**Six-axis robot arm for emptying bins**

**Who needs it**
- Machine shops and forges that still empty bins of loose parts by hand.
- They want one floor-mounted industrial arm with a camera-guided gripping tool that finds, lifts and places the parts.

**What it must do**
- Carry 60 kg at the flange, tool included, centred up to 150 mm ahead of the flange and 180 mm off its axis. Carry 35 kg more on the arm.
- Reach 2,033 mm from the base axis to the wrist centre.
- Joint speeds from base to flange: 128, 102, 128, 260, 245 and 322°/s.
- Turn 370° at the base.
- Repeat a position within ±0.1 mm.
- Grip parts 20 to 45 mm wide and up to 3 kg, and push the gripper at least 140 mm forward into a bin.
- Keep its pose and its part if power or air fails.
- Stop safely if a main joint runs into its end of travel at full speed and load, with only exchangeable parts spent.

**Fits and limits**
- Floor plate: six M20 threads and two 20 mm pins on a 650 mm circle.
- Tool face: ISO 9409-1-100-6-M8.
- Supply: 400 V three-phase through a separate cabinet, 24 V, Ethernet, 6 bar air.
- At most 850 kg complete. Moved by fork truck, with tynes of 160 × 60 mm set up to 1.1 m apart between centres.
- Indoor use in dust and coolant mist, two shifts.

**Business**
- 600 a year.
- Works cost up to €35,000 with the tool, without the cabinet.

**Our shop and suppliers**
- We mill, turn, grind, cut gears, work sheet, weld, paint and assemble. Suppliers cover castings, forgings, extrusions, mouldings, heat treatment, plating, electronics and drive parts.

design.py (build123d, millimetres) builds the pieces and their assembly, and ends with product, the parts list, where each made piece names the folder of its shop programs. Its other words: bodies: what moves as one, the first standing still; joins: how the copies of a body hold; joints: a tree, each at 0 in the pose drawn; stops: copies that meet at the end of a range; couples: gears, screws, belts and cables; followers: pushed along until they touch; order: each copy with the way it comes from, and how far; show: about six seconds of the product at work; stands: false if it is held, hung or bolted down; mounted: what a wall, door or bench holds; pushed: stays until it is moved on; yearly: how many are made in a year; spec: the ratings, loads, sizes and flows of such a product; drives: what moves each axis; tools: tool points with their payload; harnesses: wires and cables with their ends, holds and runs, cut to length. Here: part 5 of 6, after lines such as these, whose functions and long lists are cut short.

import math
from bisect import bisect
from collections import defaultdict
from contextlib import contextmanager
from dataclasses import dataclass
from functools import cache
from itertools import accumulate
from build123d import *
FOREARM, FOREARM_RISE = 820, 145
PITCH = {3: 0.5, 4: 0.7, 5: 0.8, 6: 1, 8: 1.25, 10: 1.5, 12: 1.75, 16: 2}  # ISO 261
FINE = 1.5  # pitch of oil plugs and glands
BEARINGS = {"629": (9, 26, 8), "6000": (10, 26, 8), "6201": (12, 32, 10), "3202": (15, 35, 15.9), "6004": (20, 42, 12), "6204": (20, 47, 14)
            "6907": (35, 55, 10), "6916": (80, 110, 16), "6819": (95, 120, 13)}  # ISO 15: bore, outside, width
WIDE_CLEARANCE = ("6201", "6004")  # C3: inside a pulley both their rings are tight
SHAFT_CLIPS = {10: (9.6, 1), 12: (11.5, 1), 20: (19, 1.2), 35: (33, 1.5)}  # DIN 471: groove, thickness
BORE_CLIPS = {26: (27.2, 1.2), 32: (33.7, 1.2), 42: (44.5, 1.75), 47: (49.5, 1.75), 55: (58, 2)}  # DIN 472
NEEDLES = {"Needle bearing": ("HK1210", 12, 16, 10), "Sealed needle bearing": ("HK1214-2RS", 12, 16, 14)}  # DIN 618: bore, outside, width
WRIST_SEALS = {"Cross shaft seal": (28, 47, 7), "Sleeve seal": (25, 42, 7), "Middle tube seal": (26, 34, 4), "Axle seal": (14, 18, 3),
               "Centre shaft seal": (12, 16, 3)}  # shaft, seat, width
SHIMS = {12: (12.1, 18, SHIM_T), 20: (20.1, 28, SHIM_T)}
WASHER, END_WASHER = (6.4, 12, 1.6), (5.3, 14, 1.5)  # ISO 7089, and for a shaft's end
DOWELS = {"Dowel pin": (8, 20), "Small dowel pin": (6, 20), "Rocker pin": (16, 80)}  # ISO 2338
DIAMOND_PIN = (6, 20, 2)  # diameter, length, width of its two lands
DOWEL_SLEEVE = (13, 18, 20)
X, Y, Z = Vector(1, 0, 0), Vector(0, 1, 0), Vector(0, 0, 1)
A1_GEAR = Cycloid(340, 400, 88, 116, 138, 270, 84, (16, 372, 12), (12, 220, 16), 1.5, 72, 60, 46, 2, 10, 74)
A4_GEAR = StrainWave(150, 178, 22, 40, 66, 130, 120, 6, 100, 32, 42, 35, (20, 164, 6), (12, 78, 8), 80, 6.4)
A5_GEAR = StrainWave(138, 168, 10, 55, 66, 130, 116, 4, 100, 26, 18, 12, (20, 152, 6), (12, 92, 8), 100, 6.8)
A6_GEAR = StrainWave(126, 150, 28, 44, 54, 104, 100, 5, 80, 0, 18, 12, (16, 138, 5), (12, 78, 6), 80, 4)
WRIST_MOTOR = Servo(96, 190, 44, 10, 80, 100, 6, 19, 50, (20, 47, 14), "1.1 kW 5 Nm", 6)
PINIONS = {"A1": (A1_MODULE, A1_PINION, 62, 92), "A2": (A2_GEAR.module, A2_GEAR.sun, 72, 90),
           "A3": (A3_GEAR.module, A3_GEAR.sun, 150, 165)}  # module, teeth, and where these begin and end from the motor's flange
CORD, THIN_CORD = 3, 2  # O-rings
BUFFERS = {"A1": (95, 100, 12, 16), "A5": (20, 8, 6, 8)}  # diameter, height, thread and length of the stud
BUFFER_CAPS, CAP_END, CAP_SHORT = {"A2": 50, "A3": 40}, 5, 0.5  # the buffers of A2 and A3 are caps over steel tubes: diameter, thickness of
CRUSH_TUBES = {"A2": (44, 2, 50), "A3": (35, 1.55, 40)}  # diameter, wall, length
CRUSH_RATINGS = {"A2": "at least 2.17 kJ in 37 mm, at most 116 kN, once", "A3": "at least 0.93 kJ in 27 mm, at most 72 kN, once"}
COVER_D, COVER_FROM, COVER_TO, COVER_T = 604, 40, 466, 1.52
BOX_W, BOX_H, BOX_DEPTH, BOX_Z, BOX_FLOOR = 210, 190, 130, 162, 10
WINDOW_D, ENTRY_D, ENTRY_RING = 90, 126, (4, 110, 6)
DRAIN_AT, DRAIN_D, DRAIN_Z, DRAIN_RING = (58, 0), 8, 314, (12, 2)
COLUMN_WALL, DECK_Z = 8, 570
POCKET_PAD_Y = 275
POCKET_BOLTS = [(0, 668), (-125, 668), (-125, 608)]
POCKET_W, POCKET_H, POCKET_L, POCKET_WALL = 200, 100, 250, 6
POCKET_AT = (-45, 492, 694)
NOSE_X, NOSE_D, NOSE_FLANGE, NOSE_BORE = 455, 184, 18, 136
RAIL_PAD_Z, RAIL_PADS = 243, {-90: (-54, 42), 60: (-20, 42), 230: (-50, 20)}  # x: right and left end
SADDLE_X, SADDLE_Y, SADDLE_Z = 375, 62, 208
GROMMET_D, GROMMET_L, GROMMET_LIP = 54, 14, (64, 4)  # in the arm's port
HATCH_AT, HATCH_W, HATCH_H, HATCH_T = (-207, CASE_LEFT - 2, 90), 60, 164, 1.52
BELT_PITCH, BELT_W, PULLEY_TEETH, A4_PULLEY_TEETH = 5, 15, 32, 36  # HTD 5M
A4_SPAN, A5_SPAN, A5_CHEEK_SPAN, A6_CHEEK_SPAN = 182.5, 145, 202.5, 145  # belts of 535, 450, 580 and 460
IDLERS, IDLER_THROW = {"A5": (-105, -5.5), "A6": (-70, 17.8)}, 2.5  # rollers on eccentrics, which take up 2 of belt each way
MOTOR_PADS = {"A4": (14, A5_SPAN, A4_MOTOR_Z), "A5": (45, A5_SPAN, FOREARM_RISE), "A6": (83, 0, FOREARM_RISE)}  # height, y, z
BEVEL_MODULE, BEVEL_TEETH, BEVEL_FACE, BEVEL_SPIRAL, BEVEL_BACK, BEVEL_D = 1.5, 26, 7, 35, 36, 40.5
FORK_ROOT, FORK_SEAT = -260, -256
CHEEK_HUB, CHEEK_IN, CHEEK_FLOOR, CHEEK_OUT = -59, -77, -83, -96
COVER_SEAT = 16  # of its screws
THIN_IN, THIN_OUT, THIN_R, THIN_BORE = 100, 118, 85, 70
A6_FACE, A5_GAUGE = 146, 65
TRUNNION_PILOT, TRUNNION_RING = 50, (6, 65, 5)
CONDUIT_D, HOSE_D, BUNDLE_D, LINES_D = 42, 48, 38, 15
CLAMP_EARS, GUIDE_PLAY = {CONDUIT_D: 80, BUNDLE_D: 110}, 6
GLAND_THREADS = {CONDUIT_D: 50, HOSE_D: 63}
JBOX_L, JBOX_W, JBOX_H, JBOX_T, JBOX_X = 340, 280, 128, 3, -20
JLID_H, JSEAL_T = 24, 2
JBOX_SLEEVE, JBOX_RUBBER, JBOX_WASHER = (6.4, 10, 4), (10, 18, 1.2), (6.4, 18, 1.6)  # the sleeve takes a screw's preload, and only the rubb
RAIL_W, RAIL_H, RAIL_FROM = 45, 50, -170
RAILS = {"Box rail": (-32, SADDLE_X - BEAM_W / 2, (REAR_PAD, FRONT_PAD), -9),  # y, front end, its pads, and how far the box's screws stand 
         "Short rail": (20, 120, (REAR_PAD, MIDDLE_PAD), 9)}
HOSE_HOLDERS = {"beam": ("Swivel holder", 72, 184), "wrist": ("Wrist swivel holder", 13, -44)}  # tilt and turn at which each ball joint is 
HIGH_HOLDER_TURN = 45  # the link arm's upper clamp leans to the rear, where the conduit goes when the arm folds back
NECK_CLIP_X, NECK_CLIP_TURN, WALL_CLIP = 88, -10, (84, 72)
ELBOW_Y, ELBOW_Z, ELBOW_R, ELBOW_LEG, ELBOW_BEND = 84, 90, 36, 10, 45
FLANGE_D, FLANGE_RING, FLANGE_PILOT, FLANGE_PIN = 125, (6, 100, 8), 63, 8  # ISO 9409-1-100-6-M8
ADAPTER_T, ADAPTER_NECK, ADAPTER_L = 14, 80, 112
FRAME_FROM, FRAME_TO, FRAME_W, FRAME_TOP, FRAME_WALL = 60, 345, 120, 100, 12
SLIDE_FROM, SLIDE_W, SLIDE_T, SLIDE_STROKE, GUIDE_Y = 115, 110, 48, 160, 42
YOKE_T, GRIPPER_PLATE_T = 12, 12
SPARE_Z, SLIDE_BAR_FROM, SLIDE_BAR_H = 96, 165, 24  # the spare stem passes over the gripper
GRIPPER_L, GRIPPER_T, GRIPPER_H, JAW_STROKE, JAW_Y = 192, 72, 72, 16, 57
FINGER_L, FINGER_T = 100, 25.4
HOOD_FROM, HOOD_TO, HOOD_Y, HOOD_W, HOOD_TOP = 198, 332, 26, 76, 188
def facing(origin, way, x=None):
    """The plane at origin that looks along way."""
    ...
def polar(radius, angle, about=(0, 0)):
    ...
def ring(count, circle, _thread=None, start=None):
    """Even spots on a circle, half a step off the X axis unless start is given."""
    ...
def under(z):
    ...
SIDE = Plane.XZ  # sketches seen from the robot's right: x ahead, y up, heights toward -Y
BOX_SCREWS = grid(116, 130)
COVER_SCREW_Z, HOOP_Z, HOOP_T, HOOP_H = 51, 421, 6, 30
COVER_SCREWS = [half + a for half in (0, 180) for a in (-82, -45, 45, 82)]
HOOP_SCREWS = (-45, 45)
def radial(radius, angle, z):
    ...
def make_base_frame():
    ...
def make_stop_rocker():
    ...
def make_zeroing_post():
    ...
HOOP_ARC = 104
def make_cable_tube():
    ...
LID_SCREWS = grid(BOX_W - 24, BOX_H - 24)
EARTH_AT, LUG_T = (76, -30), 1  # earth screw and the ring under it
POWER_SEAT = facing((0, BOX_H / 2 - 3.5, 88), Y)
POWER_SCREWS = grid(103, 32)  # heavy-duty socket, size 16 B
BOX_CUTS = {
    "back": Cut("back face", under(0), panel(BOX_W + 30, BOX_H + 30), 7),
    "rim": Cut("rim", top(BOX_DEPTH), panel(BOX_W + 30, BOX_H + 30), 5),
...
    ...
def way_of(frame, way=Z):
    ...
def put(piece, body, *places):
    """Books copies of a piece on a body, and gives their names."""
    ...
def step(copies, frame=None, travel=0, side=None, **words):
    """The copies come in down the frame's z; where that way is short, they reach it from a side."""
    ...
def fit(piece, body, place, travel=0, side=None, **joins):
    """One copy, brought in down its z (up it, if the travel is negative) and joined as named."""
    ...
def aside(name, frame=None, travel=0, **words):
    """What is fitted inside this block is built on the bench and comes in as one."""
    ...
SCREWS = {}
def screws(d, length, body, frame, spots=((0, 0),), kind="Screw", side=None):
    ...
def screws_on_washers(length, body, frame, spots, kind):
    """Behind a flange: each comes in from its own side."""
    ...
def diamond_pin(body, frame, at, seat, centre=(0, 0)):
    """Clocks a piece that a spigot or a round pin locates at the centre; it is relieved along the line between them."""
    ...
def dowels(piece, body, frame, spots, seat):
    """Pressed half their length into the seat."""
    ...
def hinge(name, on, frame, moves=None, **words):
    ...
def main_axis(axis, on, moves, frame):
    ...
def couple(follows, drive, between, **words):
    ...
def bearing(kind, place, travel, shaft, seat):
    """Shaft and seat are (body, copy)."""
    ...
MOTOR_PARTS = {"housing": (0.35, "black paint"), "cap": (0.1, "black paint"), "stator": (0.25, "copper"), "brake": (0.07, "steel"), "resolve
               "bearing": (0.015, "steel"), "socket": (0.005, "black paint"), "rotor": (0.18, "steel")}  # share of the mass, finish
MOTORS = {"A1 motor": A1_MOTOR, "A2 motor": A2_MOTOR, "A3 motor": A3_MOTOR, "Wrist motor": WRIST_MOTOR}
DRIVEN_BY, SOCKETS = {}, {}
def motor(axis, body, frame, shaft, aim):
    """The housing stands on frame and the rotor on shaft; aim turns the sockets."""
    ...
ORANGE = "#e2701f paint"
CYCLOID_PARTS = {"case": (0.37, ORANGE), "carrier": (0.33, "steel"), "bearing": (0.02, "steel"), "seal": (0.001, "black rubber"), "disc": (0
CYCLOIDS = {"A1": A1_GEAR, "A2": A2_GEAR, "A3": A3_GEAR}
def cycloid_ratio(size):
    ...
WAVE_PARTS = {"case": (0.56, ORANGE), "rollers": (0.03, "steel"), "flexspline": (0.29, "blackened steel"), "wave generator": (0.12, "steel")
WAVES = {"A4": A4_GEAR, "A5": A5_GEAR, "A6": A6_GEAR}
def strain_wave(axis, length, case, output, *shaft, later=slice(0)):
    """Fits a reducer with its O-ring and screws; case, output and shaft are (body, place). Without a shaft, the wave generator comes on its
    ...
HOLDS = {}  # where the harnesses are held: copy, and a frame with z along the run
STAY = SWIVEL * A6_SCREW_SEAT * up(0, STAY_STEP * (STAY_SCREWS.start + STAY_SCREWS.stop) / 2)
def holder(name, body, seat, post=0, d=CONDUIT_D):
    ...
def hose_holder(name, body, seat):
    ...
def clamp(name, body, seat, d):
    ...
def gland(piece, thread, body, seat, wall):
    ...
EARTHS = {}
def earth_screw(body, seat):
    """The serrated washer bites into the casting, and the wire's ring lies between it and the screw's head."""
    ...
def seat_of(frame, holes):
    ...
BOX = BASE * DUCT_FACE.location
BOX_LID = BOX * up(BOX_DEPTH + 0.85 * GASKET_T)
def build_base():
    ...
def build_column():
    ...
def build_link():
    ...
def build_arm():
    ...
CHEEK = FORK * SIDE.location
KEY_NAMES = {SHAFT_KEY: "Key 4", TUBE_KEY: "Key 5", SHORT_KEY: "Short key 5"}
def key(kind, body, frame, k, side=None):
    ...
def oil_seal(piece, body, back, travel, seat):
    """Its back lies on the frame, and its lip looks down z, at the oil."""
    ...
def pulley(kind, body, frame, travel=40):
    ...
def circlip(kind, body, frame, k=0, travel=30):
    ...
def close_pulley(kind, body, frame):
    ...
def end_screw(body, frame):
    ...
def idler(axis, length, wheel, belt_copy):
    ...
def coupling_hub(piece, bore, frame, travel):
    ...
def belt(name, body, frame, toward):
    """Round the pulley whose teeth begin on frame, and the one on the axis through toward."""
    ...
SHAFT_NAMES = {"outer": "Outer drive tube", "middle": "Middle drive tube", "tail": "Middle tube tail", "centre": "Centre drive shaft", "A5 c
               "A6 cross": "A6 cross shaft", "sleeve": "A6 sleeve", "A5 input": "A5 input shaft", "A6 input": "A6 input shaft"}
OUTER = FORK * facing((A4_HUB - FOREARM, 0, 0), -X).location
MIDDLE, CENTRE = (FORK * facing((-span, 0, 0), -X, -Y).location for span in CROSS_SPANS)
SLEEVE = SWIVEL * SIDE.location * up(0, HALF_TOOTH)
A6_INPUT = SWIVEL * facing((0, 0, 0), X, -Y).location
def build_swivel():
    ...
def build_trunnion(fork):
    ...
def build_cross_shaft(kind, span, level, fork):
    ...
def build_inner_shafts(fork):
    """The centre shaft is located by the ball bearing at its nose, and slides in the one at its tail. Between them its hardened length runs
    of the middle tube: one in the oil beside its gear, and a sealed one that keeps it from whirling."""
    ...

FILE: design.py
def build_a4_drive(fork):
    nose, face = ARM * NOSE.offset(NOSE_X).location, FORK * facing((FORK_SEAT, 0, 0), -X).location
    for at in A4_DOWELS:
        diamond_pin("fork", face, at, fork)
    with aside("A4 drive", OUTER, 900):
        fit("Wrist housing", "arm", nose)
        strain_wave("A4", 30, ("arm", ARM * behind(FOREARM + FORK_SEAT).location), ("fork", face))
        for name in ("filler", "drain"):
            fit("Taper plug", "arm", seat_of(nose, WRIST_CUTS[name]) * up(-1), 20)
    screws(8, 40, "fork", face * up(OUTPUT_T), ring(*A4_GEAR.output_ring))
    with aside("outer tube", OUTER, 800):
        shield = fit("Bearing shield", "arm", nose)
        fit(f"O-ring {SHIELD_SPIGOT}", "arm", nose * up(SHIELD_O_RING), 30)
        tube = fit("Outer drive tube", "A4 tube", OUTER, 80)
        bearing("6907", OUTER * up(A4_FRONT), -60, ("A4 tube", tube), ("arm", shield))
        fit("Circlip 55", "arm", nose * up(SHIELD_CLIP), 50, snap=shield)
        fit("Shield seal", "arm", nose * up(SHIELD_END - SHIELD_SEAL[2]), 50, press=shield)
        fit("A4 reducer wave generator", "A4 tube", face, -50, press=tube)  # with sealant in its bore, as on the reducer's output face
        circlip("outer", "A4 tube", OUTER, 0, -20)
        mouth = OUTER * up(SEAL_SPIGOT[1] - SEAL_SLEEVE_L)
        carrier = fit("Seal sleeve", "A4 tube", mouth, -20, press=tube)
        oil_seal("Middle tube seal", "A4 tube", mouth * up(5), -10, carrier)
    screws(5, 20, "arm", nose * SHIELD_CUTS["screws"].on.location, SHIELD_SCREWS)


def build_wrist():
    """A4 comes down the outer tube, A5 down the middle tube and A6 down the centre shaft; bevels turn the last two into the cheek, and belts take them to the A5 axis.
    All three shafts are located at the wrist and float in the arm. The gears run in oil, and a lip seal on every shaft keeps it from the belts."""
    fork = fit("Wrist fork", "fork", FORK)
    middle_gear, centre_gear = build_inner_shafts(fork)
    build_a4_drive(fork)
    for name, piece in (("gauge", "Short zeroing cartridge"), ("filler", "Filler plug"), ("drain", "Oil plug"), ("buffer 0", "A5 buffer"), ("buffer 1", "A5 buffer")):
        fit(piece, "fork", seat_of(FORK, FORK_CUTS[name]), 25)
    with aside("swivel", FORK * AHEAD.location, 220):
        hand_gear = build_swivel()
    sleeve_gear = build_trunnion(fork)
    a6_gear, a6_wheel, a6_frame = build_cross_shaft("A6 cross", A6_CHEEK_SPAN, A6_LEVEL, fork)
    sleeve_wheel = pulley("sleeve", "A6 sleeve", SLEEVE * up(A6_LEVEL))
    circlip("sleeve", "A6 sleeve", SLEEVE)
    a6_belt = belt("Belt 460", "fork", CHEEK * up(A6_LEVEL + PULLEYS["shaft"].face[0]), a6_frame)
    close_pulley("A6 cross", "A6 cross", a6_frame)
    idler("A6", 30, a6_wheel, a6_belt)
    a5_gear, a5_wheel, a5_frame = build_cross_shaft("A5 cross", A5_CHEEK_SPAN, A5_LEVEL, fork)
    shaft = fit("A5 input shaft", "A5 input", CHEEK, 180)
    bearing("6201", CHEEK * up(NEST_Z), 50, ("A5 input", shaft), ("A6 sleeve", sleeve_wheel))
    fit("Generator spacer", "A5 input", CHEEK * up(A5_WAVE) * OVER, 80)
    bearing("629", CHEEK * up(A5_TAIL), -50, ("A5 input", shaft), ("fork", None))  # its outer ring slides in, and the shaft is backed from the belt side
    end_screw("A5 input", CHEEK * up(A5_TAIL) * OVER)
    fit("Axle sealing cap", "fork", FORK * LEFT.offset(THIN_IN - 4 - AXLE_CAP[1]).location, 40, press="A5 reducer flexspline-1")
    fit("Cheek cap", "fork", FORK * LEFT.offset(THIN_OUT).location, 40)
    screws(8, 35, "fork", FORK * LEFT.offset(THIN_OUT + CAP_T).location, ring(*A5_GEAR.output_ring), "Painted screw")
    key("A5 input", "A5 input", CHEEK, 0)
    axle_wheel = pulley("axle", "A5 input", CHEEK * up(A5_TOP - PULLEYS["axle"].length))
    circlip("A5 input", "A5 input", CHEEK)
    a5_belt = belt("Belt 580", "fork", CHEEK * up(A5_LEVEL + PULLEYS["shaft"].face[0]), a5_frame)
    close_pulley("A5 cross", "A5 cross", a5_frame)
    idler("A5", 55, a5_wheel, a5_belt)
    fit("Belt cover", "fork", CHEEK * up(-CHEEK_OUT), 50)
    screws(5, 25, "fork", CHEEK * up(COVER_SEAT - CHEEK_OUT), CHEEK_SCREWS, "Plated screw")
    screws(4, 6, "fork", seat_of(FORK, FORK_CUTS["cheek screw"]), kind="Button screw")
    main_axis("A4", "arm", "fork", FORK * AHEAD.offset(FORK_SEAT).location)
    main_axis("A5", "fork", "swivel", FORK * LEFT.location)
    main_axis("A6", "swivel", "flange", SWIVEL * AHEAD.offset(A6_FACE).location)
    # The A5 tube and the A6 rotor have their front bearings in the fork and their rear ones in the pulley of the next tube out, and are counted against the fork
    for name, on, frame in (("A4 tube", "arm", OUTER), ("A5 tube", "fork", MIDDLE), ("A6 rotor", "fork", CENTRE), ("A5 input", "fork", CHEEK),
                            ("A6 sleeve", "swivel", SLEEVE), ("A6 input", "swivel", A6_INPUT)):
        hinge(name, on, frame)
    couple("A4 tube", "A4", ["A4 reducer wave generator-1", "A4 reducer flexspline-1"], ratio=A4_GEAR.ratio, unit=True)
    couple("A5 input", "A5", ["A5 reducer wave generator-1", "A5 reducer case-1"], ratio=-A5_GEAR.ratio - 1, unit=True)
    couple("A5 cross", "A5 input", [a5_wheel, axle_wheel], belt=a5_belt)
    couple("A5 tube", "A5 cross", [middle_gear, a5_gear], ratio=-1)
    couple("A6 input", "A6", ["A6 reducer wave generator-1", "A6 reducer flexspline-1"], ratio=-A6_GEAR.ratio, unit=True)
    couple("A6 sleeve", "A6 input", [sleeve_gear, hand_gear], ratio=-1)
    couple("A6 cross", "A6 sleeve", [a6_wheel, sleeve_wheel], belt=a6_belt)
    couple("A6 rotor", "A6 cross", [centre_gear, a6_gear], ratio=-1)


CASE = ARM * CASE_FACE.location


def build_wrist_drives():
    arm, nose = "Arm housing-1", ARM * NOSE.offset(NOSE_X).location
    diamond_pin("arm", nose, *NOSE_DOWEL, arm)
    with aside("wrist", nose, 760):
        build_wrist()
    screws_on_washers(35, "arm", nose * up(-NOSE_FLANGE) * OVER, WRIST_CUTS["nose"].spots, "Painted screw")
    rear = OUTER * up(A4_REAR)
    # The outer tube's rear bearing, and its pulley with the bearing in it, slide on at 110 C and shrink tight, so that no force goes through the wrist.
    bearing("6907", rear * up(-BEARINGS["6907"][2]), 120, ("A4 tube", "Outer drive tube-1"), ("arm", arm))
    key("outer", "A4 tube", OUTER, 0)
    with aside("tube pulley", rear, 100):
        wheels = {"A4": fit("Tube pulley", "A4 tube", rear, press="Outer drive tube-1")}
        bearing("6004", MIDDLE * up(A5_REAR - 12), 20, ("A5 tube", "Middle tube tail-1"), ("A4 tube", wheels["A4"]))
    seats = {axis: CASE * seat.location * up(0, -90 * (axis != "A5")) for axis, seat in MOTOR_SEATS.items()}
    belts = {"A4": belt("Belt 535", "arm", rear * up(PULLEYS["tube"].face[0]), seats["A4"])}
    key("tail", "A5 tube", MIDDLE, 0, way_of(MIDDLE, Z * 120))
    wheels["A5"] = pulley("sleeve", "A5 tube", MIDDLE * up(A5_REAR), 60)
    circlip("tail", "A5 tube", MIDDLE, 0, 40)
    bearing("6201", MIDDLE * up(A5_REAR + NEST_Z - A6_LEVEL), 40, ("A6 rotor", None), ("A5 tube", wheels["A5"]))
    belts["A5"] = belt("Belt 450", "arm", MIDDLE * up(A5_REAR + PULLEYS["sleeve"].face[0]), seats["A5"])
    key("centre", "A6 rotor", CENTRE, 1)
    spider = CENTRE * up(CENTRE_END + 0.5)
    coupling_hub("Shaft coupling", 12, spider, 30)
    fit("Coupling spider", "A6 rotor", spider, 30)
    dowels("Small dowel pin", "arm", CASE, CASE_DOWELS[:1], arm)
    diamond_pin("arm", CASE, CASE_DOWELS[1], arm, CASE_DOWELS[0])
    with aside("motor cover", CASE, 80):  # goes on with both motors slid in; they are levered out until the belts are taut
        fit("Motor cover", "arm", CASE)
        for axis in BELTED:
            seat, high = seats[axis], MOTOR_PADS[axis][0]
            with aside(f"{axis} motor", seat, 100):
                motor(axis, "arm", seat, seat, 0)
                size, hub = PULLEYS["motor"], seat * OVER * up(21.5)
                couple(f"{axis} rotor", f"{axis} tube", [pulley("motor", f"{axis} rotor", hub), wheels[axis]], belt=belts[axis])
                screws(4, 8, f"{axis} rotor", hub * facing((-size.bore / 2 - 8, 0, size.screw), -X).location, kind="Set screw")
                hinge(f"{axis} rotor", "arm", seat)
            inside = CASE * MOTOR_SEATS[axis].location * up(-high) * OVER
            with aside(f"{axis} nut plate", inside, 70):
                plate = fit("Nut plate", "arm", inside)
                for at in ring(4, WRIST_MOTOR.circle):
                    fit("Weld nut", "arm", inside * Pos(*at, NUT_PLATE_T), 10, weld=plate)
            step(put("Shoulder screw", "arm", *[inside * Pos(*at) for at in KEEPERS]), inside, 20)
            screws(6, 5 * math.ceil((WRIST_MOTOR.foot + high + NUT_PLATE_T + NUT_T) / 5), "arm", seat * up(WRIST_MOTOR.foot), ring(4, WRIST_MOTOR.circle))
    screws(6, 20, "arm", CASE * MOTOR_COVER_CUTS["screws"].on.location, CASE_SCREWS, "Painted screw")
    clamp("rear", "arm", CASE * COVER_PORT.location, CONDUIT_D)
    with aside("A6 motor", seats["A6"], 100):
        motor("A6", "arm", seats["A6"], CENTRE * up((seats["A6"].position - CENTRE.position).length), 0)
        coupling_hub("Motor coupling", WRIST_MOTOR.shaft, spider * up(SPIDER_T) * OVER, 30)
    screws(6, 25, "arm", seats["A6"] * up(WRIST_MOTOR.foot), ring(4, WRIST_MOTOR.circle))
    fit("Belt hatch", "arm", ARM * HATCH.location, 20)
    screws(4, 8, "arm", ARM * HATCH.offset(HATCH_T).location, HATCH_SCREWS, "Button screw")
    face = FLANGE * AHEAD.offset(-FLANGE_T).location
    fit("Tool flange", "flange", face, 30)
    screws(6, 25, "flange", face * FLANGE_CUTS["screws"].on.location, ring(*A6_GEAR.output_ring))


BOARD = BOX_LID * Pos(0, BOARD_Y, -BOARD_LIFT) * Rot(0, 180, 0)
PANEL_SOCKETS = {}


def build_connector_box():
    with aside("connector box", BOX, 40):
        fit("Connector box", "base", BOX)
        fit("Entry gasket", "base", BOX * up(BOX_FLOOR), 30)
        entry = BOX * up(BOX_FLOOR + 0.85 * GASKET_T)
        HOLDS["box"] = (fit("EMC cable entry", "base", entry, 30), entry * up(CLAMP_H / 2))
        screws(6, 16, "base", entry * up(CLAMP_FOOT), BOX_CUTS["entry"].spots, "Earth screw")
        earth_screw("base", BOX * Pos(*EARTH_AT) * up(BOX_FLOOR, 90))
    screws(8, 25, "base", BOX * up(BOX_FLOOR), BOX_SCREWS)
    fit("Power socket", "base", BOX * POWER_SEAT.location, 40)
    screws(4, 12, "base", BOX * POWER_SEAT.location * up(4), POWER_SCREWS)
    fit("Lid gasket", "base", BOX * up(BOX_DEPTH), 20)


def close_boxes():
    rim = JBOX * up(JBOX_H + 0.8 * JSEAL_T)
    fit("Box gasket", "arm", JBOX * up(JBOX_H), 20)
    fit("Box lid", "arm", rim, 50)
    screws(5, 20, "arm", rim * JLID_HOLES.on.location, JLID_SCREWS)
    with aside("connector lid", BOX, 60):
        fit("Connector lid", "base", BOX_LID)
        for name, (x, y, thread) in LID_SOCKETS.items():
            PANEL_SOCKETS[name] = gland(f"{name.capitalize()} socket", thread, "base", BOX_LID * Pos(x, y, LID_T), LID_T)
        step(put(f"Post M3x{BOARD_LIFT}", "base", *[BOARD * Pos(x, y, -BOARD_LIFT) for x, y in BOARD_HOLES]), BOARD, 10)
        fit("Resolver board", "base", BOARD, 20)
        screws(3, 6, "base", BOARD * up(BOARD_T), BOARD_HOLES)
    screws(6, 16, "base", BOX_LID * up(LID_T), LID_SCREWS)


def cover_screws(angles, z):
    for angle in angles:
        screws(6, 10, "base", BASE * radial(COVER_D / 2 + COVER_T, angle, z).location, kind="Button screw")


def build_covers():
    step(put("Front cover", "base", BASE), BASE * AHEAD.location, 400)
    cover_screws(COVER_SCREWS[:4], COVER_SCREW_Z)
    for angle in (90, -90):
        seat, swing = BASE * up(HOOP_Z, angle), math.copysign(HOOP_ARC / 2 + 3, angle)  # offered behind the front cover, and slid round into it
        step(put("Cover hoop", "base", seat), seat * up(0, swing) * AHEAD.location, 300, turn={"at": spot(BASE, 4, 0, 0), "axis": way_of(BASE), "angle": swing})
    cover_screws(HOOP_SCREWS, HOOP_Z)
    step(put("Rear cover", "base", BASE * up(0, 180)), BOX, 400)
    cover_screws(COVER_SCREWS[4:], COVER_SCREW_Z)
    cover_screws([180 + angle for angle in HOOP_SCREWS], HOOP_Z)


def build_fork_pockets():
    for side, way in (("right", -1), ("left", 1)):
        seat = COLUMN * facing((0, way * (POCKET_PAD_Y + POCKET_PLATE_T), 0), Y * way).location
        rise = Vector(0, *polar(1, 90 - way * (90 - STRUT_RISE)))
        with aside(f"{side} fork pocket", seat, 40):
            plate = fit("Pocket plate", "column", COLUMN * SIDE.offset(-way * POCKET_PAD_Y - POCKET_PLATE_T * (way > 0)).location)
            foot = Vector(STRUT_AT[0], way * (POCKET_PAD_Y + POCKET_PLATE_T), STRUT_AT[1])
            strut = fit("Pocket strut", "column", COLUMN * Plane(foot + rise * (STRUT_SPAN / 2 / abs(rise.Y)), X * -way, rise).location, 30, weld=plate)
            tube = put("Pocket tube", "column", COLUMN * facing((POCKET_AT[0], way * POCKET_AT[1], POCKET_AT[2]), X).location)
            step(tube, seat, 30)
            JOINS.append([*tube, strut, "weld"])
            fit("Tyne stop", "column", COLUMN * facing((POCKET_AT[0] + POCKET_L / 2, way * POCKET_AT[1], POCKET_AT[2]), X).location, 30, weld=tube[0])
        screws(16, 40, "column", seat, [(x, -way * z) for x, z in POCKET_BOLTS], "Bolt")


JBOX = ARM * Pos(JBOX_X, 0, JBOX_Z)

def build_dress_pack():
    for name, post in (("tail", 0), ("flank", 70), ("chest", 0)):
        holder(name, "column", seat_of(COLUMN, COLUMN_CUTS[f"{name} holder"]), post)
    holder("low", "link", seat_of(LINK, LINK_CUTS["low holder"]), 40)
    holder("high", "link", seat_of(LINK, LINK_CUTS["high holder"]) * up(0, HIGH_HOLDER_TURN), 40)
    step(put("Saddle", "arm", ARM * AHEAD.offset(SADDLE_X - SADDLE_T / 2).location), ARM, 40)
    beam = ARM * Pos(SADDLE_X, 0, RAIL_PAD_Z)
    fit("Cross beam", "arm", beam, 20)
    screws(8, 90, "arm", beam * BEAM_CUTS["screws"].on.location, BEAM_CUTS["screws"].spots)
    hose_holder("beam", "arm", seat_of(beam, BEAM_CUTS["holder"]))
    hose_holder("wrist", "swivel", seat_of(STAY, STAY_CUTS["holder"]))
    plate = beam * BEAM_CUTS["plate"].on.location
    fit("Beam plate", "arm", plate, 20)
    screws(4, 12, "arm", plate * BEAM_PLATE_CUTS["screws"].on.location, BEAM_CUTS["plate"].spots)
    for name, (y, *_) in RAILS.items():
        fit(name, "arm", ARM * Pos(0, y, RAIL_PAD_Z + RAIL_H / 2), 70)
    screws(8, 50, "arm", ARM * up(JBOX_Z - RAIL_SINK[1]), RAIL_SCREWS)
    with aside("junction box", ARM, 40):
        fit("Junction box", "arm", JBOX)
        for piece, at in UNITS.items():
            fit(piece, "arm", JBOX * Pos(*at, JBOX_T), 20)
            screws(4, 12, "arm", JBOX * Pos(*at) * OVER, UNIT_THREADS.spots, "Button screw")
        copy, seat = gland("Conduit elbow", GLAND_THREADS[CONDUIT_D], "arm", JBOX * GLAND_SEATS[CONDUIT_D].location, JBOX_T)
        HOLDS["side"] = (copy, seat * ELBOW_MOUTH.offset(12).location)
        HOLDS["front"] = gland("Hose gland", GLAND_THREADS[HOSE_D], "arm", JBOX * GLAND_SEATS[HOSE_D].location, JBOX_T)
    for piece, z in (("Box sleeve", 0), ("Box sealing ring", JBOX_T), ("Wide washer M6", JBOX_SLEEVE[2])):
        step(put(piece, "arm", *[ARM * Pos(*at, JBOX_Z + z) for at in JBOX_SCREWS]), ARM, 10)
    screws(6, 16, "arm", ARM * up(JBOX_Z + JBOX_SLEEVE[2] + JBOX_WASHER[2]), JBOX_SCREWS)


GRIPPER = FLANGE * SLIDES["gripper stem"][0] * Pos(SLIDE_STROKE, 0) * YOKE.location * up(GRIPPER_PLATE_T)
SWITCHES = {}


def cylinder_switch(name, body, seat, cylinder):
    SWITCHES[name] = (fit("Cylinder switch", body, seat, 10, clamp=cylinder), seat * SWITCH_LEAD.location)


def build_tool():
    face = FLANGE * AHEAD.location
    fit("Dowel pin", "flange", face * Pos(*FLANGE_PIN_AT, -8), 20, press="Tool flange-1")
    fit("Tool adapter", "flange", face, 30)
    screws(8, 25, "flange", face * up(ADAPTER_T), ring(*FLANGE_RING, start=0))
    fit("Tool frame", "flange", FLANGE, 40)
    screws(8, 25, "flange", FLANGE * up(FRAME_SOLE + FRAME_WALL), NECK_SCREWS)
    for name, (place, out) in SLIDES.items():
        frame = FLANGE * place
        DRIVEN_BY[name] = put("Slide body", "flange", frame) + put("Slide rods", name, frame * Pos(out, 0))
        step(DRIVEN_BY[name], frame * OVER, 30)
        screws(6, 50, "flange", frame * under(7 - SLIDE_T / 2).location, FRAME_CUTS[name].spots)
        for state, seat in SLIDE_SWITCHES.items():
            cylinder_switch(f"{name} {state}", "flange", frame * seat.location, DRIVEN_BY[name][0])
        hinge(name, "flange", frame * AHEAD.offset(SLIDE_L).location, type="slide", range=[-out, SLIDE_STROKE - out])
    fit("Gripper plate", "gripper stem", GRIPPER * up(-GRIPPER_PLATE_T), 20)
    screws(6, 16, "gripper stem", GRIPPER * up(5 - GRIPPER_PLATE_T), YOKE_THREADS.spots)
    jaws = {name: GRIPPER * up(0, angle) * Pos(JAW_Y, 0) for name, angle in (("left jaw", 0), ("right jaw", 180))}
    body = put("Gripper body", "gripper stem", GRIPPER)
    DRIVEN_BY.update({name: body + put("Gripper jaw", name, frame) for name, frame in jaws.items()})
    step(body + [DRIVEN_BY[name][1] for name in jaws], GRIPPER, 20)
    screws(6, 40, "gripper stem", GRIPPER * up(30), GRIPPER_SCREWS)
    cylinder_switch("gripped", "gripper stem", GRIPPER * GRIPPER_SWITCH.location, *body)
    for name, frame in jaws.items():
        step(put("Finger", name, frame * facing((0, FINGER_T / 2, JAW_TOP), -Y).location), frame, 20)
        screws(6, 25, name, frame * up(JAW_TOP + FINGER_FOOT), FINGER_SCREWS)
        hinge(name, "gripper stem", frame * facing((0, 0, GRIPPER_H - 20), X).location, type="slide", range=[-JAW_STROKE / 2, JAW_STROKE / 2])
    fit("Valve block", "flange", FLANGE * VALVES_AT.location, 90)
    screws(5, 30, "flange", FLANGE * VALVES_AT.location * up(20), VALVE_SCREWS)
    fit("IO module", "flange", FLANGE * MODULE_AT.location, 20)
    screws(4, 30, "flange", FLANGE * MODULE_AT.location * up(MODULE_FACE), MODULE_SCREWS)
    with aside("camera", FLANGE, 30):
        fit("Camera deck", "flange", FLANGE * up(FRAME_TOP))
        fit("Camera", "flange", FLANGE, 20)
        screws(5, 16, "flange", FLANGE * under(FRAME_TOP).location, CAMERA_THREADS[0].spots)
    fit("Slide bar", "flange", FLANGE, 60)
    screws(5, 16, "flange", FLANGE * up(DECK_TOP), CAMERA_DECK_SCREWS[2:])
    screws(5, 40, "flange", FLANGE * up(DECK_TOP + SLIDE_BAR_H), CAMERA_DECK_SCREWS[:2])
    screws(6, 50, "flange", FLANGE * SPARE_SEAT.offset(SLIDE_T - 7).location, SLIDE_BAR_CUTS["stem"].spots)
    holder("neck", "flange", seat_of(face, ADAPTER_CUTS["clip"]) * up(0, NECK_CLIP_TURN), d=LINES_D)
    holder("frame", "flange", seat_of(FLANGE, FRAME_CUTS["clip"]), d=LINES_D)
    fit("Camera hood", "flange", FLANGE * Pos(HOOD_X, HOOD_Y, HOOD_TOP) * OVER, -100)
    for holes in CAMERA_THREADS[1:]:
        screws(4, 8, "flange", seat_of(FLANGE, holes) * up(HOOD_T + 0.1), kind="Button screw")


for build in (build_base, build_column, build_link, build_arm, build_wrist_drives, build_covers, build_connector_box, build_fork_pockets, build_dress_pack, build_tool, close_boxes):
    build()


# ================================================================ parts list
def threads(*groups):
    return [{"male": False, "d": h.d, "pitch": h.pitch, "from": spot(place), "to": spot(place, 0, 0, -h.thread)} for h in groups for place in h.places]


def stud(d, length, male=True, fine=False):
    return [{"male": male, "d": d, "pitch": FINE if fine or d >= 16 else PITCH[d], "from": [0, 0, 0], "to": [0, 0, -length]}]


def bought(name, finish, grams=0, **words):
    material = "rubber NBR" if "rubber" in finish else "PA6" if "plastic" in finish else "aluminium" if "aluminium" in finish else "steel"
    return {"bought": name, "finish": finish, "material": material, **({"grams": round(grams)} if grams else {}), **{k: v for k, v in words.items() if v}}


def unit(prefix, name, kg, parts, tapped_parts):
    return {f"{prefix} {part}": bought(name, finish, 1000 * kg * share, threads=threads(*tapped_parts.get(part, []))) for part, (share, finish) in parts.items()}


def cycloid_name(size):
    return f"cycloidal reducer {size.flange} mm with main bearings, {cycloid_ratio(size):.0f}:1"


IRON, CAST_ALLOY, ALLOY, SHEET_ALLOY = "ductile iron", "aluminium A356", "aluminium 6061-T6", "aluminium 5052-H32"
MILD, SHEET_STEEL, TOUGH, CASE_STEEL = "mild steel S235", "steel DC01", "alloy steel 42CrMo4", "case-hardening steel 16MnCr5"
MADE = {(IRON, ORANGE): ["Base frame", "Rotating column", "Link arm", "A2 stop block"],
        (CAST_ALLOY, ORANGE): ["Arm housing", "Motor cover", "Wrist housing", "Wrist fork", "Swivel housing", "Belt cover"],
        (CAST_ALLOY, "black paint"): ["Connector box"],
        (ALLOY, ORANGE): ["Cheek cap"],
        (ALLOY, "aluminium"): ["Bearing shield", "Saddle", "Cross beam", "Tool adapter", "Tool frame", "Slide bar", "Gripper plate", "Camera deck"],
        ("aluminium 6063-T6", "aluminium"): list(RAILS),
        (ALLOY, "#f6f3ea paint"): ["Beam plate"],
        ("acetal (POM)", "white plastic"): ["Tray liner"],
        ("aluminium 7075-T6", "aluminium"): [*(f"{kind.capitalize()} pulley" for kind, size in PULLEYS.items() if not size.nest), "Pulley rim"],
        (SHEET_ALLOY, "black paint"): ["Connector lid"],
        (SHEET_ALLOY, "#2b2c2e paint"): ["Camera hood"],
        (SHEET_STEEL, "black paint"): ["Front cover", "Rear cover", "Cable tray"],
        (SHEET_STEEL, ORANGE): ["Belt hatch"],
        (MILD, "zinc steel"): ["Nut plate", *(f"{axis} crush tube" for axis in CRUSH_TUBES)],
        (MILD, "black paint"): ["Cover hoop", "Pocket plate", "Pocket strut", "Pocket tube", "Tyne stop"],
        (MILD, ORANGE): ["A3 stop block", "Hose stay"],
        ("steel C45", "steel"): ["Cable tube", "Trunnion", "Seal sleeve", *SPACERS, *(f"{axis} eccentric" for axis in IDLERS), *(name for kind, name in SHAFT_NAMES.items() if kind != "centre")],
        ("steel C45", "blackened steel"): ["Finger", "Zeroing post", "Tube pulley", "Sleeve pulley"],
        (TOUGH, "blackened steel"): ["Tool flange", "Stop rocker", "Stop pin"],
        (CASE_STEEL, "steel"): [*(f"{axis} pinion" for axis in PINIONS), "Centre wheel"],
        ("bearing steel 100Cr6", "steel"): ["Centre drive shaft"],
        ("rubber NBR", "black rubber"): ["Lid gasket", "Entry gasket"],
        ("FR4", "green"): ["Resolver board"]}
ENCLOSURE = f"polycarbonate enclosure IP65, {JBOX_L} x {JBOX_W}"
SCREW_KINDS = {"Screw": ("ISO4762", "blackened steel"), "Painted screw": ("ISO4762", ORANGE), "Button screw": ("ISO7380", "zinc steel"),
               "Earth screw": ("ISO4762", "zinc steel"), "Plated screw": ("ISO4762", "zinc steel"), "Bolt": ("ISO4017", "zinc steel"), "Set screw": ("ISO4026", "blackened steel")}
PIECES = {
    **{name: {"folder": name.lower().replace(" ", "_"), "material": material, "finish": finish} for (material, finish), names in MADE.items() for name in names},
    **{piece: {"bought": f"{SCREW_KINDS[kind][0]} M{d}x{length}", "finish": SCREW_KINDS[kind][1]} for piece, (kind, d, length) in SCREWS.items()},
    **{piece: words for name, size in MOTORS.items() for piece, words in unit(
        name, f"AC servo motor {size.rating} 400 V with 24 V brake, resolver and winding sensor", size.kg, MOTOR_PARTS, {"rotor": [SHAFT_THREAD] * (size is not WRIST_MOTOR)}).items()},
    **{piece: words for axis, size in CYCLOIDS.items() for piece, words in unit(f"{axis} reducer", cycloid_name(size), size.kg, CYCLOID_PARTS, {"carrier": [carrier_threads(size)]}).items()},
    "A1 reducer centre bearing": bought(cycloid_name(A1_GEAR), "steel", 300),
    "A1 reducer centre shaft": bought(cycloid_name(A1_GEAR), "steel", 2800, threads=threads(WHEEL_THREADS)),
    **{piece: words for axis, size in WAVES.items() for piece, words in unit(
        f"{axis} reducer", f"strain wave reducer {size.flange} mm with crossed roller bearing, {size.ratio}:1", size.kg, WAVE_PARTS, {"flexspline": [output_holes(size)] * (axis != "A4")}).items()},
    **{f"{ring_name} ring {kind}": bought(f"ball bearing {kind}-2RS{' C3' * (kind in WIDE_CLEARANCE)}, {bore} x {outside} x {width}", "steel")
       for kind, (bore, outside, width) in BEARINGS.items() for ring_name in ("Inner", "Outer")},
    **{name: bought("radial lip seal DIN 3760, {} x {} x {}".format(*size), "black rubber") for name, size in (("Input seal", INPUT_SEAL), ("Tube seal", TUBE_SEAL), ("Hub seal", HUB_SEAL),
                                                                                                                 ("Shield seal", SHIELD_SEAL))},
    **{f"O-ring {d}": {"bought": f"ORING {o_ring_bore(d)}x{CORD}"} for d in [A1_GEAR.bore, SHIELD_SPIGOT] + [size.body for size in CYCLOIDS.values()] + [size.spigot for size in WAVES.values()]},
    **{f"Circlip {d}": bought(f"circlip DIN {471 + (d in BORE_CLIPS)}, {d} x {thick}", "blackened steel") for d, (_, thick) in {**SHAFT_CLIPS, **BORE_CLIPS}.items()},
    **{f"Belt {length}": bought(f"toothed belt HTD {length}-5M-{BELT_W}", "black rubber") for length in (450, 460, 535, 580)},
    **{name: bought(f"parallel key DIN 6885, {size.width} x {size.height} x {size.length}", "steel") for size, name in KEY_NAMES.items()},
    **{f"Shim {d}": bought(f"shim ring DIN 988, {d} x {outside} x {thick}", "steel") for d, (_, outside, thick) in SHIMS.items()},
    **{name: bought(f"spiral mitre gear, module {BEVEL_MODULE}, {BEVEL_TEETH} teeth, {hand} hand, case-hardened with ground teeth, finished bore {bore} H7 with keyway", "steel",
                    threads=threads(set_screw_hole(BEVEL_HUB, bore, BEVEL_SCREW))) for name, (bore, hand) in BEVELS.items()},
    **{name: bought("radial lip seal, FKM, {} x {} x {}".format(*size), "brown rubber", material="rubber FKM") for name, size in WRIST_SEALS.items()},
    f"O-ring {TRUNNION_PILOT}": {"bought": "ORING {}x{}".format(*TRUNNION_O_RING)},
    "Axle sealing cap": bought("sealing cap, rubber on steel, {} x {}".format(*AXLE_CAP), "black rubber"),
    "Drain ring": {"bought": "ORING {}x{}".format(*DRAIN_RING)},
    "Sealing cap": bought("sealing cap, rubber on steel, {} x {}".format(*NOSE_CAP), "black rubber"),
    "Washer M6": {"bought": "ISO7089 M6", "finish": "zinc steel"},
    "Weld nut": bought("hexagon weld nut DIN 929 M6, proof load of class 10", "zinc steel", threads=stud(6, -NUT_T, False)),
    "Shoulder screw": bought("shoulder screw M5, shoulder 6 x 5, flat head 18", "zinc steel", threads=stud(*KEEPER_THREAD)),
    "Box sleeve": bought("steel spacer sleeve {} x {} x {}".format(*JBOX_SLEEVE), "zinc steel"),
    "Box sealing ring": bought("flat rubber washer {} x {} x {}".format(*JBOX_RUBBER), "black rubber", material="rubber EPDM"),
    "Wide washer M6": bought("large washer ISO 7093, {} x {} x {}".format(*JBOX_WASHER), "zinc steel"),
    "End washer": bought("hardened washer {} x {} x {}".format(*END_WASHER), "blackened steel"),
    "Diamond pin": bought("hardened diamond locating pin {} x {}".format(*DIAMOND_PIN), "steel"),
    "Dowel sleeve": bought("hardened dowel sleeve {} x {} x {}".format(*DOWEL_SLEEVE), "steel"),
    "Serrated lock washer": bought("serrated lock washer DIN 6798 A 6.4", "zinc steel"),
    "Sealing washer": bought("sealing washer DIN 7603, 8 x 14 x 1", "copper"),
    **{name: bought("drawn cup needle roller bearing {}, {} x {} x {}".format(*size), "steel") for name, size in NEEDLES.items()},
    **{name: bought(f"hub of a jaw coupling without backlash, size 19, bore {bore}, keyed", "aluminium", threads=threads(coupling_screw(bore)))
       for name, bore in (("Shaft coupling", 12), ("Motor coupling", WRIST_MOTOR.shaft))},
    "Coupling spider": bought("spider of a jaw coupling without backlash, size 19, 98 Shore A, 21 Nm", "red rubber"),
    **{name: {"bought": f"ISO2338 {d}x{length}"} for name, (d, length) in DOWELS.items()},
    **{f"{axis} buffer": bought(f"polyurethane stop buffer {d} x {high} on steel, M{thread} stud" + ", 2.9 kJ at 45 mm and 167 kN" * (axis == "A1"), "black rubber",
                                material="TPU", threads=stud(thread, length)) for axis, (d, high, thread, length) in BUFFERS.items()},
    **{f"{axis} buffer": bought(f"push-on polyurethane buffer cap {BUFFER_CAPS[axis]} x {length + CAP_END} for a tube of {d}, with a steel disc moulded into its end", "black rubber", material="TPU")
       for axis, (d, _, length) in CRUSH_TUBES.items()},
    "Oil plug": bought("screw plug DIN 908 M12 x 1.5 with sealing ring", "zinc steel", threads=stud(12, PLUG_STUD, fine=True)),
    "Filler plug": bought("headed screw plug with taper thread DIN 158 M12 x 1.5", "zinc steel", threads=stud(12, STUD, fine=True)),
    "Taper plug": bought("screw plug DIN 906 M12 x 1.5", "zinc steel", threads=stud(12, STUD, fine=True)),  # drawn without its taper
    **{name: bought(f"zeroing gauge cartridge M8 with cap, pin {reach}", "zinc steel", threads=stud(8, STUD)) for name, reach in GAUGE_PINS.items()},
    "Lifting eye": bought("eye bolt DIN 580 M12", "zinc steel", threads=stud(12, 2 * STUD)),
    **{f"Post M{d}x{length}": bought(f"hexagon spacer M{d} x {length}, male and female", "zinc steel", threads=stud(d, min(STUD, 1.5 * d)) + threads(post_thread(d, length)))
       for d, length in ((3, BOARD_LIFT), (6, 110), (8, 40), (8, 60), (8, 70))},
    **{f"Conduit holder {d}": bought(f"hinged conduit clamp {d}, M8 stud", "black plastic", threads=stud(8, STUD)) for d in (LINES_D, CONDUIT_D)},
    **{piece: bought(f"hinged conduit clamp {HOSE_D} on a locking ball joint, M8 stud", "black plastic", threads=stud(8, STUD)) for piece, *_ in HOSE_HOLDERS.values()},
    "Cable guide": bought(f"split flange cable guide {CONDUIT_D + GUIDE_PLAY}", "black plastic"),
    **{f"Cable clamp {d}": bought(f"split flange cable clamp {d}", "black plastic") for d in CLAMP_EARS},
    "EMC cable entry": bought(f"split EMC cable entry IP65, flange {ENTRY_D}, with a conductive sealing insert that clamps each screen all round", "aluminium"),
    "Conduit grommet": bought(f"slit rubber grommet {CONDUIT_D} x {GROMMET_D}", "black rubber"),
    **{name: bought(f"{name.lower()} M{thread} x 1.5", "black plastic", threads=stud(thread, GLAND_THREAD_L)) for name, thread in zip(("Conduit elbow", "Hose gland"), GLAND_THREADS.values())},
    **{f"{name.capitalize()} socket": bought(kind, "nickel", threads=stud(thread, GLAND_THREAD_L)) for (name, (*_, thread)), kind in zip(LID_SOCKETS.items(), (
        "panel socket M17, 8 pins", "panel socket M12, 4 pins", "panel socket M12, Ethernet", "bulkhead push-in union, 8 mm"))},
    **{f"Lock nut M{d}": bought(f"lock nut M{d} x 1.5", "nickel", threads=stud(d, -NUT_T, False)) for d in (16, 20, *GLAND_THREADS.values())},
    "Power socket": bought("heavy-duty EMC socket 16 B, 40 contacts, 500 V 16 A, with a bar for six screens on its earthed frame", "aluminium", 420),
    "Junction box": bought(ENCLOSURE, "#8e908d plastic", material="PC", threads=threads(JBOX_THREADS)),
    "Box lid": bought(f"clear lid of the {ENCLOSURE}", "clear", material="PC"),
    "Box gasket": bought(f"gasket of the {ENCLOSURE}", "black rubber"),
    **{piece: bought(name, "grey plastic", threads=threads(UNIT_THREADS)) for piece, name in zip(UNITS, (
        "feed-through terminal block, 4 poles, pluggable 5.08", "RJ45 coupler", "push-in manifold, 8 mm"))},
    "Slide body": bought(f"guided air cylinder {PISTON_D} x {SLIDE_STROKE}, 6 bar", "aluminium", 2200),
    "Slide rods": bought(f"guided air cylinder {PISTON_D} x {SLIDE_STROKE}, 6 bar", "chrome", 1050, threads=threads(YOKE_THREADS)),
    "Gripper body": bought("parallel gripper with air cylinder and a spring that keeps the grip, 16 mm a jaw, 6 bar", "#b3b08a paint", 2000),
    "Gripper jaw": bought("parallel gripper with air cylinder and a spring that keeps the grip, 16 mm a jaw, 6 bar", "blackened steel", 300, threads=threads(JAW_THREADS)),
    "Valve block": bought("valve block with a check valve in its inlet: two 5/3 valves, closed in the middle, and one bistable 5/2, each with two coils 24 V 1 W", "aluminium", 450),
    "Cylinder switch": bought("magnetic cylinder switch, PNP, with its clamp screw, lead and M8 plug", "black plastic"),
    "IO module": bought("IO-Link module, 8 x M8 with two inputs or outputs each, 24 V", "#e8862a plastic", 190),
    "Camera": bought("3D camera with pattern projector, power over Ethernet 12 W", "#2b2c2e paint", 800, threads=threads(*CAMERA_THREADS))}
for axis, rating in CRUSH_RATINGS.items():
    PIECES[f"{axis} crush tube"]["rating"] = rating


# ================================================================ wiring
# The controller stands in a cabinet of its own, and its stop circuit cuts the amplifiers and lets the brakes fall in.
#   400 V from six servo amplifiers, which limit the current (AMPS, at standstill torque): power socket -> U, V, W and PE of each motor cable
#   earth: the socket's two earth terminals -> a screw in the connector box, and one each in column and link arm; the arm has the PE of its four motors
#   screens of the motor cables: bonded all round in the box's EMC cable entry and in each motor plug's shell; they run on to the ferrules, and their drain wires (pin 7)
#     end on the power socket's screen bar, from which the supply cable's screen leads back to the amplifiers
#   24 V from the brake outputs, 1.4 A and 0.6 A: power socket -> the other two cores of each motor cable
#   24 V, 0.1 A, and RS-485: data socket -> resolver board -> a signal cable to each motor's resolver (2 V, 15 mA) and winding sensor; its screen ends on the board
#   24 V, 2 A, and IO-Link; Ethernet with power; air at 6 bar: sockets in the lid -> dress pack -> junction box -> IO module, camera and valve block
#   IO module (pin 1: 24 V, pin 3: 0 V): a port for each valve, with its coils on pins 4 and 2, and a port for each cylinder switch, with its signal on pin 4
# Without power or air the stems' valves shut, the gripper's stays as it is, and the check valve and the gripper's spring keep the part.
ENDS, RUNS, CABLES, WIRES = defaultdict(dict), defaultdict(list), defaultdict(list), defaultdict(list)
COLOURS = ["white", "brown", "green", "yellow", "grey", "pink", "blue", "red", "black"]  # DIN 47100, and the screen's sleeved drain wire
TOOL_CORES = [[net, str(k), str(k), colour, amps] for k, (net, colour, amps) in enumerate(
    (("TOOL_24V", "brown", 2), ("VALVE_24V", "white", 0.2), ("TOOL_0V", "blue", 2), ("IO_LINK", "black", 0.1)), 1)]
TOOL_LINES = {"supply": {"kind": "4x0.5 robot cable", "cores": TOOL_CORES}, "net": {"kind": "Cat6 robot cable", "d": 6.5, "amps": 0.3}, "air": {"kind": "black PU hose 8x5", "d": 8}}
UNIT_PLUGS = dict(zip(TOOL_LINES, zip(UNITS, ("pluggable 5.08 4", "RJ45", "fitting"), (165, 143, 154))))
AMPS = {"A1": 9, "A2": 13.5, "A3": 7, "A4": 3.6, "A5": 3.6, "A6": 3.6}
MM2 = {"A1": 2.5, "A2": 4, "A3": 2.5, "A4": 0.75, "A5": 0.75, "A6": 0.75}
CONDUIT, DRESS, HOSE = "conduit 31", "conduit 29", "conduit 36"

def end(harness, name, copy, frame, by, **words):
    """The plug comes out along the frame's z."""
    ENDS[harness][name] = {"on": copy, "by": by, "at": spot(frame), "out": way_of(frame), "row": way_of(frame, X), **words}


def run(harness, start, length, finish, frame=None, *points, cover=None):
    via = [start, length, *[spot(frame, *point) for point in points], finish]
    RUNS[harness].append({"via": via, "cover": cover} if cover else via)


def cable(harness, start, finish, **words):
    CABLES[harness].append({"from": start, "to": finish, **words})


def unit_port(piece, way):
    return JBOX * Pos(*UNITS[piece], JBOX_T + UNIT_H - 12) * facing(way * UNIT_L / 2, way).location


MOTOR_WAYS = {  # where each motor's two cables leave the trunk, and their lengths and ways from there
    "A1": ("well", COLUMN, [(530, (-30, 60, 780), (-150, 160, 770), (-250, 170, 715)), (505, (-30, 50, 800), (-150, 150, 810), (-250, 150, 780))]),
    "A2": ("well", COLUMN, [(870, (40, 20, 730), (105, 50, 690), (85, 110, 615), (62, 200, 606), (80, 265, 660), (140, 240, 850), (190, 195, 930)),
                            (855, (50, 10, 730), (115, 40, 690), (95, 110, 615), (72, 200, 606), (95, 265, 650), (155, 265, 850), (205, 257, 930))]),
    "A3": ("rear", ARM, [(620, (-340, -10, -10), (-310, 40, -100), (-200, 145, -122)), (520, (-330, -10, -10), (-300, 70, -90), (-190, 210, -122))]),
    "A4": ("rear", ARM, [(355, (-350, -20, -20), (-355, -10, -110), (-350, 50, -125)), (365, (-400, -15, -10), (-415, 5, -95), (-417, 50, -110))]),
    "A5": ("rear", ARM, [(440, (-340, -50, 50), (-362, -115, 130), (-375, -60, 219)), (505, (-400, -30, 60), (-438, -110, 120), (-445, -60, 219))]),
    "A6": ("rear", ARM, [(370, (-340, -30, 5), (-393, -62, -10)), (290, (-385, -25, 10), (-468, -65, 0))])}


def wire_robot():
    for k, (axis, (trunk, frame, ways)) in enumerate(MOTOR_WAYS.items()):
        mm2, amps, brake = MM2[axis], AMPS[axis], 1.4 if axis in CYCLOIDS else 0.6
        end("Robot", f"{axis}_feed", "Power socket-1", BOX * POWER_SEAT.location * Pos(13 * ((k + 2) % 6 - 2.5), 0, -POWER_INSERT) * OVER * up(0, 90), "ferrule", pitch=4.5)
        ENDS["Robot"][f"{axis}_board"] = {"board": "Resolver board-1", "ref": f"J{k + 2}", "keyed": "marked with its axis"}
        for name, (copy, mouth), plug, (length, *points) in zip(("power", "signal"), SOCKETS[axis], ("M23 8", "M23 12"), ways):
            end("Robot", f"{axis}_{name}", copy, mouth, plug, keyed="marked with its axis")
            run("Robot", trunk, length, f"{axis}_{name}", frame, *points)
        run("Robot", f"{axis}_feed", 113, "box")
        run("Robot", f"{axis}_board", 152, "box")
        cores = [("U", "brown", amps), ("V", "black", amps), ("PE", "green-yellow", 0), ("BRAKE_24V", "red", brake), ("BRAKE_0V", "blue", brake), ("W", "grey", amps),
                 ("SCREEN", "white 0.75 mm2", 0)]
        cable("Robot", f"{axis}_feed", f"{axis}_power", kind=f"6x{mm2} screened robot cable",
              cores=[[net if net == "PE" else f"{axis}_{net}", str(pin), str(pin), colour, load] for pin, (net, colour, load) in enumerate(cores, 1)])
        cable("Robot", f"{axis}_board", f"{axis}_signal", kind="9x0.14 screened twisted-pair robot cable",
              cores=[[net, str(pin), str(pin), colour, 0.015] for pin, (net, colour) in enumerate(zip(resolver_nets(axis), COLOURS), 1)])
    for name, line in TOOL_LINES.items():
        (copy, seat), (piece, plug, tail) = PANEL_SOCKETS[name], UNIT_PLUGS[name]
        end("Robot", f"{name}_in", copy, seat * up(-GLAND_THREAD_L) * OVER, "fitting" if name == "air" else "solder", fitted_in_place=True)
        end("Robot", f"{name}_box", f"{piece}-1", unit_port(piece, -X), plug, fitted_in_place=True)
        run("Robot", f"{name}_in", 170, "box")
        run("Robot", "wall", tail, f"{name}_box")
        cable("Robot", f"{name}_in", f"{name}_box", **line)
    for harness, way in (("Earth", 1), ("Robot", -1)):
        end(harness, "earth", "Power socket-1", BOX * POWER_SEAT.location * Pos(way * 39.5, 0, -POWER_INSERT) * OVER, "ferrule")
    for harness, start, body, rise in (("Earth", "earth", "base", 0), ("Robot", "earth", "column", 35), ("Robot", "column", "link", 37)):
        copy, seat = EARTHS[body]
        ENDS[harness][body] = {"on": copy, "by": "ring M6", "at": spot(seat), "out": way_of(seat * Rot(0, -rise, 0), X), "row": way_of(seat)}
        WIRES[harness].append(["PE", f"{start}.1", f"{body}.1", "2.5 mm2 flex green-yellow"])
    run("Robot", "well", 120, "column")
    run("Earth", "earth", 135, "base", BOX, (60, 35, 60))
    run("Robot", "earth", 118, "box")
    run("Robot", "shoulder", 200, "link", LINK, (115, -280, 25), (85, -245, 55))
    # The cables lie loose in a turn round the base's hollow, which opens and closes with A1.
    run("Robot", "box", 1350, "deck", BASE, (-210, 0, 130), (-110, -75, 75), (0, -130, 45), (115, -65, 45), (115, 55, 70), (30, 100, 120), (-15, 40, 210), (0, 0, 320), (0, 0, 450))
    run("Robot", "deck", 78, "well")
    run("Robot", "well", 505, "port", COLUMN, (50, 10, 750), (130, 20, 700), (110, -20, 620), (65, -90, 606), cover="ties")
    run("Robot", "port", 690, "shoulder", COLUMN, (90, -300, 590), (220, -385, 590), (350, -390, 670), (358, -350, 780), cover=CONDUIT)
    # The guide at the elbow doesn't grip, so the twist of A3 spreads over the whole link arm.
    run("Robot", "shoulder", 1475, "arm", LINK, (400, -280, 0), (740, -240, 0), (820, -256, 0), (850, -329, 0), (849, -400, -28), (835, -440, -127), (800, -390, -234),
        (780, -270, -273), cover="spiral")
    run("Robot", "arm", 77, "grommet", cover=CONDUIT)
    run("Robot", "grommet", 625, "rear", ARM, (262, 4, 88), (195, 24, 88), (0, -2, 80), (-140, -12, 40), cover=CONDUIT)
    run("Robot", "well", 225, "dress", COLUMN, (0, -30, 760))
    run("Robot", "dress", 545, "tail", COLUMN, (-190, -150, 750), (-290, -120, 620), (-310, -50, 540), cover=DRESS)
    run("Robot", "tail", 500, "flank", COLUMN, (-265, 190, 528), (-140, 305, 526), cover=DRESS)
    run("Robot", "flank", 580, "chest", COLUMN, (200, 280, 522), (325, 140, 520), cover=DRESS)
    run("Robot", "chest", 895, "low", COLUMN, (355, -200, 518), (350, -325, 530), (350, -450, 650), (345, -465, 830), cover=DRESS)
    run("Robot", "low", 515, "high", cover=DRESS)
    run("Robot", "high", 1300, "side", COLUMN, (210, -450, 1520), (-10, -470, 1670), (-190, -380, 1920), (-160, -260, 2050), (70, -40, 2120), cover=DRESS)
    run("Robot", "side", 61, "wall")
    copy, seat = PANEL_SOCKETS["data"]
    end("Data", "socket", copy, seat * up(-GLAND_THREAD_L) * OVER, "solder")
    ENDS["Data"]["board"] = {"board": "Resolver board-1", "ref": "J1"}
    run("Data", "socket", 245, "board", BOX, (-45, -70, 70), (10, -70, 45), (60, -40, 65))
    cable("Data", "socket", "board", kind="4x0.25 screened cable", cores=[[net, str(pin), str(pin), colour, 0.1] for pin, (net, colour) in enumerate(zip(DATA_NETS, COLOURS), 1)])


def wire_port(harness, port, nets, length, points):
    end(harness, "module", "IO module-1", FLANGE * MODULE_AT.location * port.location, "M8 4", keyed="numbered")
    run(harness, "module", length, "user", FLANGE, *points)
    cable(harness, "module", "user", kind="3x0.14 robot cable", d=3, cores=[[nets[pin], pin, pin, colour, 0.05] for _, pin, _, colour, _ in TOOL_CORES if pin in nets])


def wire_tool():
    module, valves = FLANGE * MODULE_AT.location, FLANGE * VALVES_AT.location
    users = {"supply": ("IO module-1", module * MODULE_FEED.location, "M12 4", "neck", 135, (125, 40, -52), (108, 70, -25)),
             "net": ("Camera-1", FLANGE * facing((HOOD_FROM + 2, HOOD_Y, HOOD_TOP - 24), -X).location, "M12 8", "frame", 155, (88, 62, 140)),
             "air": ("Valve block-1", valves * VALVE_FEED.location, "fitting", "frame", 245, (84, 55, 135), (92, 0, 145), (110, -33, 115))}
    for name, line in TOOL_LINES.items():
        (piece, plug, tail), (copy, mouth, by, clip, length, *points) = UNIT_PLUGS[name], users[name]
        end("Tool", f"{name}_out", f"{piece}-1", unit_port(piece, X), plug)
        end("Tool", name, copy, mouth, by)
        run("Tool", f"{name}_out", tail, "front")
        run("Tool", clip, length, name, FLANGE, *points)
        cable("Tool", f"{name}_out", name, **line)
    ENDS["Tool"]["supply"].update(exit=way_of(FLANGE, -Z), row=way_of(FLANGE, Y))  # an angled plug
    run("Tool", "front", 338, "beam", cover=HOSE)
    # The hose's loop winds round the wrist as A4 runs to its ends and swings with A5. Its three lines go on bare, in a loop that winds round the flange with A6.
    run("Tool", "beam", 1580, "wrist", COLUMN, (775, 115, 1640), (790, 140, 1480), (860, 145, 1310), (1000, 100, 1180), (1170, 0, 1140), (1310, -140, 1190),
        (1330, -260, 1290), (1230, -275, 1350), cover=HOSE)
    run("Tool", "wrist", 780, "neck", SWIVEL, (180, -45, -80), (170, 40, -190), (170, 160, -200), (175, 215, -90), (190, 140, -10), (215, 70, -5), cover="ties")
    run("Tool", "neck", 225, "frame", FLANGE, (125, 45, -62), (100, 95, -25), (80, 92, 25), cover="ties")
    for k, (port, socket, (length, *points)) in enumerate(zip(UPPER_PORTS[2::-1], VALVE_SOCKETS, COIL_WAYS), 1):
        end(f"Valve {k}", "user", "Valve block-1", valves * socket.location, "M8 4", keyed="numbered")
        wire_port(f"Valve {k}", port, {"4": f"COIL_{k}A", "2": f"COIL_{k}B", "3": "TOOL_0V"}, length, points)
    for name, (port, length, *points) in SWITCH_WAYS.items():
        end(f"Switch {name}", "user", *SWITCHES[name], "lead")
        wire_port(f"Switch {name}", port, {"1": "TOOL_24V", "3": "TOOL_0V", "4": name.upper().replace(" ", "_")}, length, points)
    ports = [(f"Slide body-{k}", FLANGE * place * facing((0, -49, z), -X).location) for k, (place, _) in enumerate(SLIDES.values(), 1) for z in (-16, 14)][::-1]
    ports += [("Gripper body-1", GRIPPER * facing((-GRIPPER_PLATE[0] / 2, y, 7), -X).location) for y in (14, 26)]
    for k, (outlet, (copy, port), (length, *points)) in enumerate(zip(VALVE_PORTS, ports, AIR_WAYS), 1):
        end(f"Air line {k}", "valve", "Valve block-1", valves * outlet.location, "fitting")
        end(f"Air line {k}", "cylinder", copy, port, "fitting")
        run(f"Air line {k}", "valve", length, "cylinder", FLANGE, *points)
        cable(f"Air line {k}", "valve", "cylinder", kind="white PU hose 4x2.5", d=4)


AIR_WAYS = [(205, (135, -30, 178), (78, -58, 172)), (255, (150, -45, 195), (76, -92, 180)),
            (315, (130, -35, 155), (76, -75, 120), (72, -75, 40)), (365, (140, -40, 165), (70, -95, 120), (68, -80, 10)),
            (570, (165, -15, 150), (220, -36, 135), (345, -36, 120), (400, -45, 50), (460, -105, 10), (530, -100, 14)),
            (540, (178, -10, 142), (220, -28, 130), (345, -28, 120), (405, -38, 55), (460, -100, 22), (530, -100, 26))]
COIL_WAYS = [(240, (190, 74, 150), (140, 10, 190)), (195, (168, 68, 150), (135, 20, 180)), (155, (148, 68, 145), (132, 38, 172))]
SWITCH_WAYS = {"gripper stem in": (LOWER_PORTS[0], 125, (148, 52, -58), (134, 8, -54)),
               "spare stem out": (LOWER_PORTS[1], 355, (188, 48, -58), (245, -60, -40), (280, -128, 40)),
               "gripped": (LOWER_PORTS[2], 525, (225, 45, -60), (330, -50, -45), (420, -85, 0), (500, -50, 42), (548, -20, 68)),
               "gripper stem out": (LOWER_PORTS[3], 125, (243, 58, -56), (275, 22, -54)),
               "spare stem in": (UPPER_PORTS[3], 345, (218, 68, 128), (184, 30, 142), (176, -60, 162), (150, -125, 155))}
wire_robot()
wire_tool()
BREAKOUTS = {"well": COLUMN * up(DECK_Z + 90), "dress": COLUMN * facing((-50, -115, 790), (-4, -3, 0), Z).location,
             "wall": JBOX * facing((GLAND_THREAD_L - JBOX_L / 2, ELBOW_Y, ELBOW_Z), X).location}
LAID_AFTER = {"Earth": "Power socket-1", "Robot": "@junction box", "Data": "Resolver board-1", "Tool": HOLDS["frame"][0]}


def holds_of(harness):
    used = [stop for entry in RUNS[harness] for stop in (entry["via"] if isinstance(entry, dict) else entry)]
    return {**{name: {"by": copy, "at": spot(frame), "along": way_of(frame)} for name, (copy, frame) in HOLDS.items() if name in used},
            **{name: {"at": spot(frame), "along": way_of(frame)} for name, frame in BREAKOUTS.items() if name in used}}


HARNESSES = [{"name": name, **({"after": LAID_AFTER[name]} if name in LAID_AFTER else {}), "ends": ends, "holds": holds_of(name), "runs": RUNS[name], "cables": CABLES[name], "wires": WIRES[name]}
             for name, ends in ENDS.items()]

if __name__ == "__main__":
    base_frame = make_base_frame()
    a1_buffer = make_buffer("A1")
    a2_crush_tube = make_crush_tube("A2")
    screw_m10x20 = make_screw(10, 20)
    a2_buffer = make_buffer_cap("A2")
    stop_rocker = make_stop_rocker()
    rocker_pin = make_ring(0, *DOWELS["Rocker pin"])
    zeroing_post = make_zeroing_post()
    taper_plug = make_set_screw(12, STUD)
    drain_ring = make_o_ring(*DRAIN_RING)
    cable_tube = make_cable_tube()
    o_ring_84 = make_o_ring(o_ring_bore(84))
    a1_reducer_case = make_cycloid_case(A1_GEAR)
    a1_reducer_carrier = make_cycloid_carrier(A1_GEAR)
    a1_reducer_bearing = make_cycloid_bearing(A1_GEAR)
